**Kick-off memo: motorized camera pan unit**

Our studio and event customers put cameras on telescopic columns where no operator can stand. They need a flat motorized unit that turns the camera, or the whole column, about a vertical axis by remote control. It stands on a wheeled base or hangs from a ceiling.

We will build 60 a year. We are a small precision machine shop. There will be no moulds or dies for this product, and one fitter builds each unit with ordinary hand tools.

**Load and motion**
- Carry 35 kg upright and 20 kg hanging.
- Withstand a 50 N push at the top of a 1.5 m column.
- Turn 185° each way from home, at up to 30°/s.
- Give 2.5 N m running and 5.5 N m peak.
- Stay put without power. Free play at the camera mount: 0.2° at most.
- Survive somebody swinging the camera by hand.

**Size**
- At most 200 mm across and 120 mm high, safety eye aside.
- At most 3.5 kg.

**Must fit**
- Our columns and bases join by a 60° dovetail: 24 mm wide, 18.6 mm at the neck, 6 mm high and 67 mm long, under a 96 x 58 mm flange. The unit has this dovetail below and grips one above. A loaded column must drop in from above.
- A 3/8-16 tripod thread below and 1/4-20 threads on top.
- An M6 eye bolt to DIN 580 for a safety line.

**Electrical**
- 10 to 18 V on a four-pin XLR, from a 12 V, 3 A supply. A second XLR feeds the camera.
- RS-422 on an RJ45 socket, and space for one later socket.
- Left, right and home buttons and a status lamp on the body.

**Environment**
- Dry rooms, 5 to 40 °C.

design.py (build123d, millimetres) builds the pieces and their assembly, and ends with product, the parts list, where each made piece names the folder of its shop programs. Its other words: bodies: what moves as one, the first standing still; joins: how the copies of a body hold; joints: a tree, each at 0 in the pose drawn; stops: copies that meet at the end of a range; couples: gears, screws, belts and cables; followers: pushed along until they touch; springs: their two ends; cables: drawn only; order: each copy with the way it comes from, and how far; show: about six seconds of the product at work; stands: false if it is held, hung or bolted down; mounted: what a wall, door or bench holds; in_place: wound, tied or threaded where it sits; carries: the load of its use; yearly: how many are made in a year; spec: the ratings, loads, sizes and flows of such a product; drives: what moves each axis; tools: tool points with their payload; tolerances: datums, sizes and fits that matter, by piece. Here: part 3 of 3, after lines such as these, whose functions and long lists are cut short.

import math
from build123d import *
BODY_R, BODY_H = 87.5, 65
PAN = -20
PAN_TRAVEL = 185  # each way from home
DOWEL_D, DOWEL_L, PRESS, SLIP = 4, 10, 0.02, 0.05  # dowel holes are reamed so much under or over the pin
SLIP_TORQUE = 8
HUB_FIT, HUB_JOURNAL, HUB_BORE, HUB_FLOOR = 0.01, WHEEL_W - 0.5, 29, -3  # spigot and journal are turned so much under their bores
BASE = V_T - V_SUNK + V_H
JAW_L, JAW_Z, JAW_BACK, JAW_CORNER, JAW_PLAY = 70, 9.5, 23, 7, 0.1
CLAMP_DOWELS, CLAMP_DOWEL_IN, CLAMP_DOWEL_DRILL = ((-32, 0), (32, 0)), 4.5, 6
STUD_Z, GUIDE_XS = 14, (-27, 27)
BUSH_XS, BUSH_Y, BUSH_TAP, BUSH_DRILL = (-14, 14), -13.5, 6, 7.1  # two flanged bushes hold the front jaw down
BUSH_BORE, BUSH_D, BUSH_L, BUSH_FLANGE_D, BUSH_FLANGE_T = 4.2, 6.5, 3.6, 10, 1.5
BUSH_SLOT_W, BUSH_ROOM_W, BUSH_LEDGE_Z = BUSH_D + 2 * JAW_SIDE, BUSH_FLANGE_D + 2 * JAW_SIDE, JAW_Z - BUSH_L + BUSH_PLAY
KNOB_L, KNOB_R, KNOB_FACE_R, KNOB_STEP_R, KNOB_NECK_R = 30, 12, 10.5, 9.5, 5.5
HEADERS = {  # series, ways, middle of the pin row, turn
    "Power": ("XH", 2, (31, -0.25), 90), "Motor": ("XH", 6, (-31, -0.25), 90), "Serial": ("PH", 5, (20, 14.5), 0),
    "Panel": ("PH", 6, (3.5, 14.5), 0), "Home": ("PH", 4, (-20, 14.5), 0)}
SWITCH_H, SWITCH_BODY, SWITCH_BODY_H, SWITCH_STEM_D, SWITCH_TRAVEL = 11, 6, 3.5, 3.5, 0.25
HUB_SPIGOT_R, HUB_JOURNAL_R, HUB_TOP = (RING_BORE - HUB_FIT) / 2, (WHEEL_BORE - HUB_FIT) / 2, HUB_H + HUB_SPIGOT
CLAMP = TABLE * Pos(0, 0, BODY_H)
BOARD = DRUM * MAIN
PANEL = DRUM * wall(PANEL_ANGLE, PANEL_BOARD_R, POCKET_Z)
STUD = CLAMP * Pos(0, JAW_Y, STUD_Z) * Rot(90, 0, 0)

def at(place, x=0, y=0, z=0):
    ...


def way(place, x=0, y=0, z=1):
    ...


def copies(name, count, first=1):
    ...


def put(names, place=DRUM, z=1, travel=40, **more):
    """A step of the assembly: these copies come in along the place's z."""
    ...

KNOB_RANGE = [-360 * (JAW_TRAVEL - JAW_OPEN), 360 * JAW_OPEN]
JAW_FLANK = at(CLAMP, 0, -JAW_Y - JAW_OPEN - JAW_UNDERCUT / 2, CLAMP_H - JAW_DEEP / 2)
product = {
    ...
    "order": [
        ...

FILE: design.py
        {"group": "panel", "steps": [
            {"put": ["Panel board-1"]},
            *[put([f"Switch-{k}", f"Button-{k}"], PANEL, travel=10) for k in (1, 2, 3)],
            put(["Panel header-2"], PANEL, -1, 10), put(["Panel bracket-1"], PANEL, -1, 20), put(copies("Panel screw", 2), PANEL, 1, 20),
            put(["Panel plug-2"], PANEL, -1, 20)]},
        {"put": ["@panel"], "path": [way(PANEL, z=-6.5), [0, 0, -45]]},
        put(copies("Bracket screw", 2), z=-1, travel=45),
        put(copies("Board pillar", 4), z=-1, travel=45),
        {"group": "main board", "steps": [{"put": ["Main board-1"]}, put([*[f"{name} header-1" for name in HEADERS], "Converter choke-1"], BOARD, travel=10)]},
        put(["@main board"], BOARD, travel=35),
        put(copies("Board screw", 4), BOARD, travel=35),
        put([f"{name} plug-1" for name in HEADERS], BOARD, travel=30),
        put(["Fuse holder-1"], z=-1, travel=45),
        put(["Holder screw-1"], z=-1, travel=45),
        put(["Outlet fuse-1"], z=-1, travel=45),
        put(["Cable clip-1"], z=-1, travel=45),
        put(["Clip screw-1"], z=-1, travel=45),
        put(["Bottom cover-1"], z=-1, travel=15),
        put(copies("Base screw", 4), z=-1, travel=25),
        put(copies("Cover screw", 6), z=-1, travel=15),
        put(["V plate-1"], z=-1, travel=10),
        put(copies("V plate screw", 4), z=-1, travel=25),
        {"group": "jaws", "steps": [
            {"put": ["Rear jaw-1"]}, put(copies("Guide pin", 2), STUD, travel=15), put(["Clamp stud-1"], STUD, travel=15),
            put(copies("Jaw spring", 2), STUD, travel=70), put(["Front jaw-1"], STUD, travel=50), put(["Knob washer-1"], STUD, travel=30),
            put(["Knob-1"], STUD, travel=30), put(["Keeper washer-1"], STUD, travel=10), put(["Keeper screw-1"], STUD, travel=15)]},
        {"group": "clamp", "steps": [
            {"put": ["Clamp body-1"]}, put(["@jaws"], travel=25), put(copies("Jaw screw", 2), travel=25),
            put(copies("Jaw bush", 2), z=-1, travel=15), put(copies("Bush screw", 2), z=-1, travel=20)]},
        put(["@clamp"], travel=10),
        put(copies("Clamp screw", 4), travel=35),
        put(["Camera anchor-1"], travel=20),
        put(copies("Anchor screw", 2), travel=35),
    ],
    "show": [
        {"move": {"knob": KNOB_RANGE[1], "initialize": SWITCH_TRAVEL}, "seconds": 0.5},
        {"move": {"initialize": 0, "pan": -PAN}, "seconds": 0.7},
        {"move": {"left": SWITCH_TRAVEL, "pan": -PAN - PAN_TRAVEL}, "seconds": 6.2, "steady": True},
    ],
    "carries": [{"on": ["Clamp body-1"], "newtons": 345}, {"on": ["Rear jaw-1", "Front jaw-1"], "newtons": 200, "way": [0, 0, 1]}],
    # The ledges' thickness and the bushes' length set the front jaw's play; the hub's journal sets how true the wheel runs.
    "tolerances": {
        "Hub": {"features": [{"at": [HUB_JOURNAL_R, 0, -HUB_JOURNAL / 2], "size": "h6"}]},
        "Clamp body": {"datums": [[0, 0, JAW_Z], *([x + (DOWEL_D + SLIP) / 2, y, CLAMP_DOWEL_IN / 2] for x, y in CLAMP_DOWELS)],
                       "features": [{"at": [x + (BUSH_SLOT_W + BUSH_ROOM_W) / 4, BUSH_Y, BUSH_LEDGE_Z], "place": 0.03} for x in BUSH_XS]},
        "Jaw bush": {"datums": [[(BUSH_BORE + BUSH_D) / 4, 0, 0]], "features": [{"at": [(BUSH_D + BUSH_FLANGE_D) / 4, 0, -BUSH_L], "place": 0.02}]},
    },
    "stands": False,
    "mounted": ["V plate-1"],
    "spec": {
        "size": [2 * BODY_R, 2 * BODY_R, BASE + BODY_H + STUD_Z + KNOB_R], "grams": 3100, "volts": 12, "watts": 36,
        "mates": [["Clamp body-1", "1/4-20"], ["Bottom cover-1", "3/8-16"]],
        # A push of 50 N on top of a 1.5 m column tilts the clamp with 75 N m. Across the jaws, that lifts one of them with 2 kN,
        # and the 60 degree flank, at a friction of 0.2, wedges it outward with 2.3 kN. Outside torque ends where the clutch slips.
        "loads": [{"on": "Clamp body-1", "newtons": 50, "way": way(CLAMP, 1, 0, 0), "at": at(CLAMP, z=1500)},
                  {"on": "Front jaw-1", "newtons": 2000, "way": [0, 0, 1], "at": JAW_FLANK},
                  {"on": "Front jaw-1", "newtons": 2300, "way": way(CLAMP, 0, -1, 0), "at": JAW_FLANK},
                  {"joint": "pan", "newton_metres": SLIP_TORQUE}],
    },
}
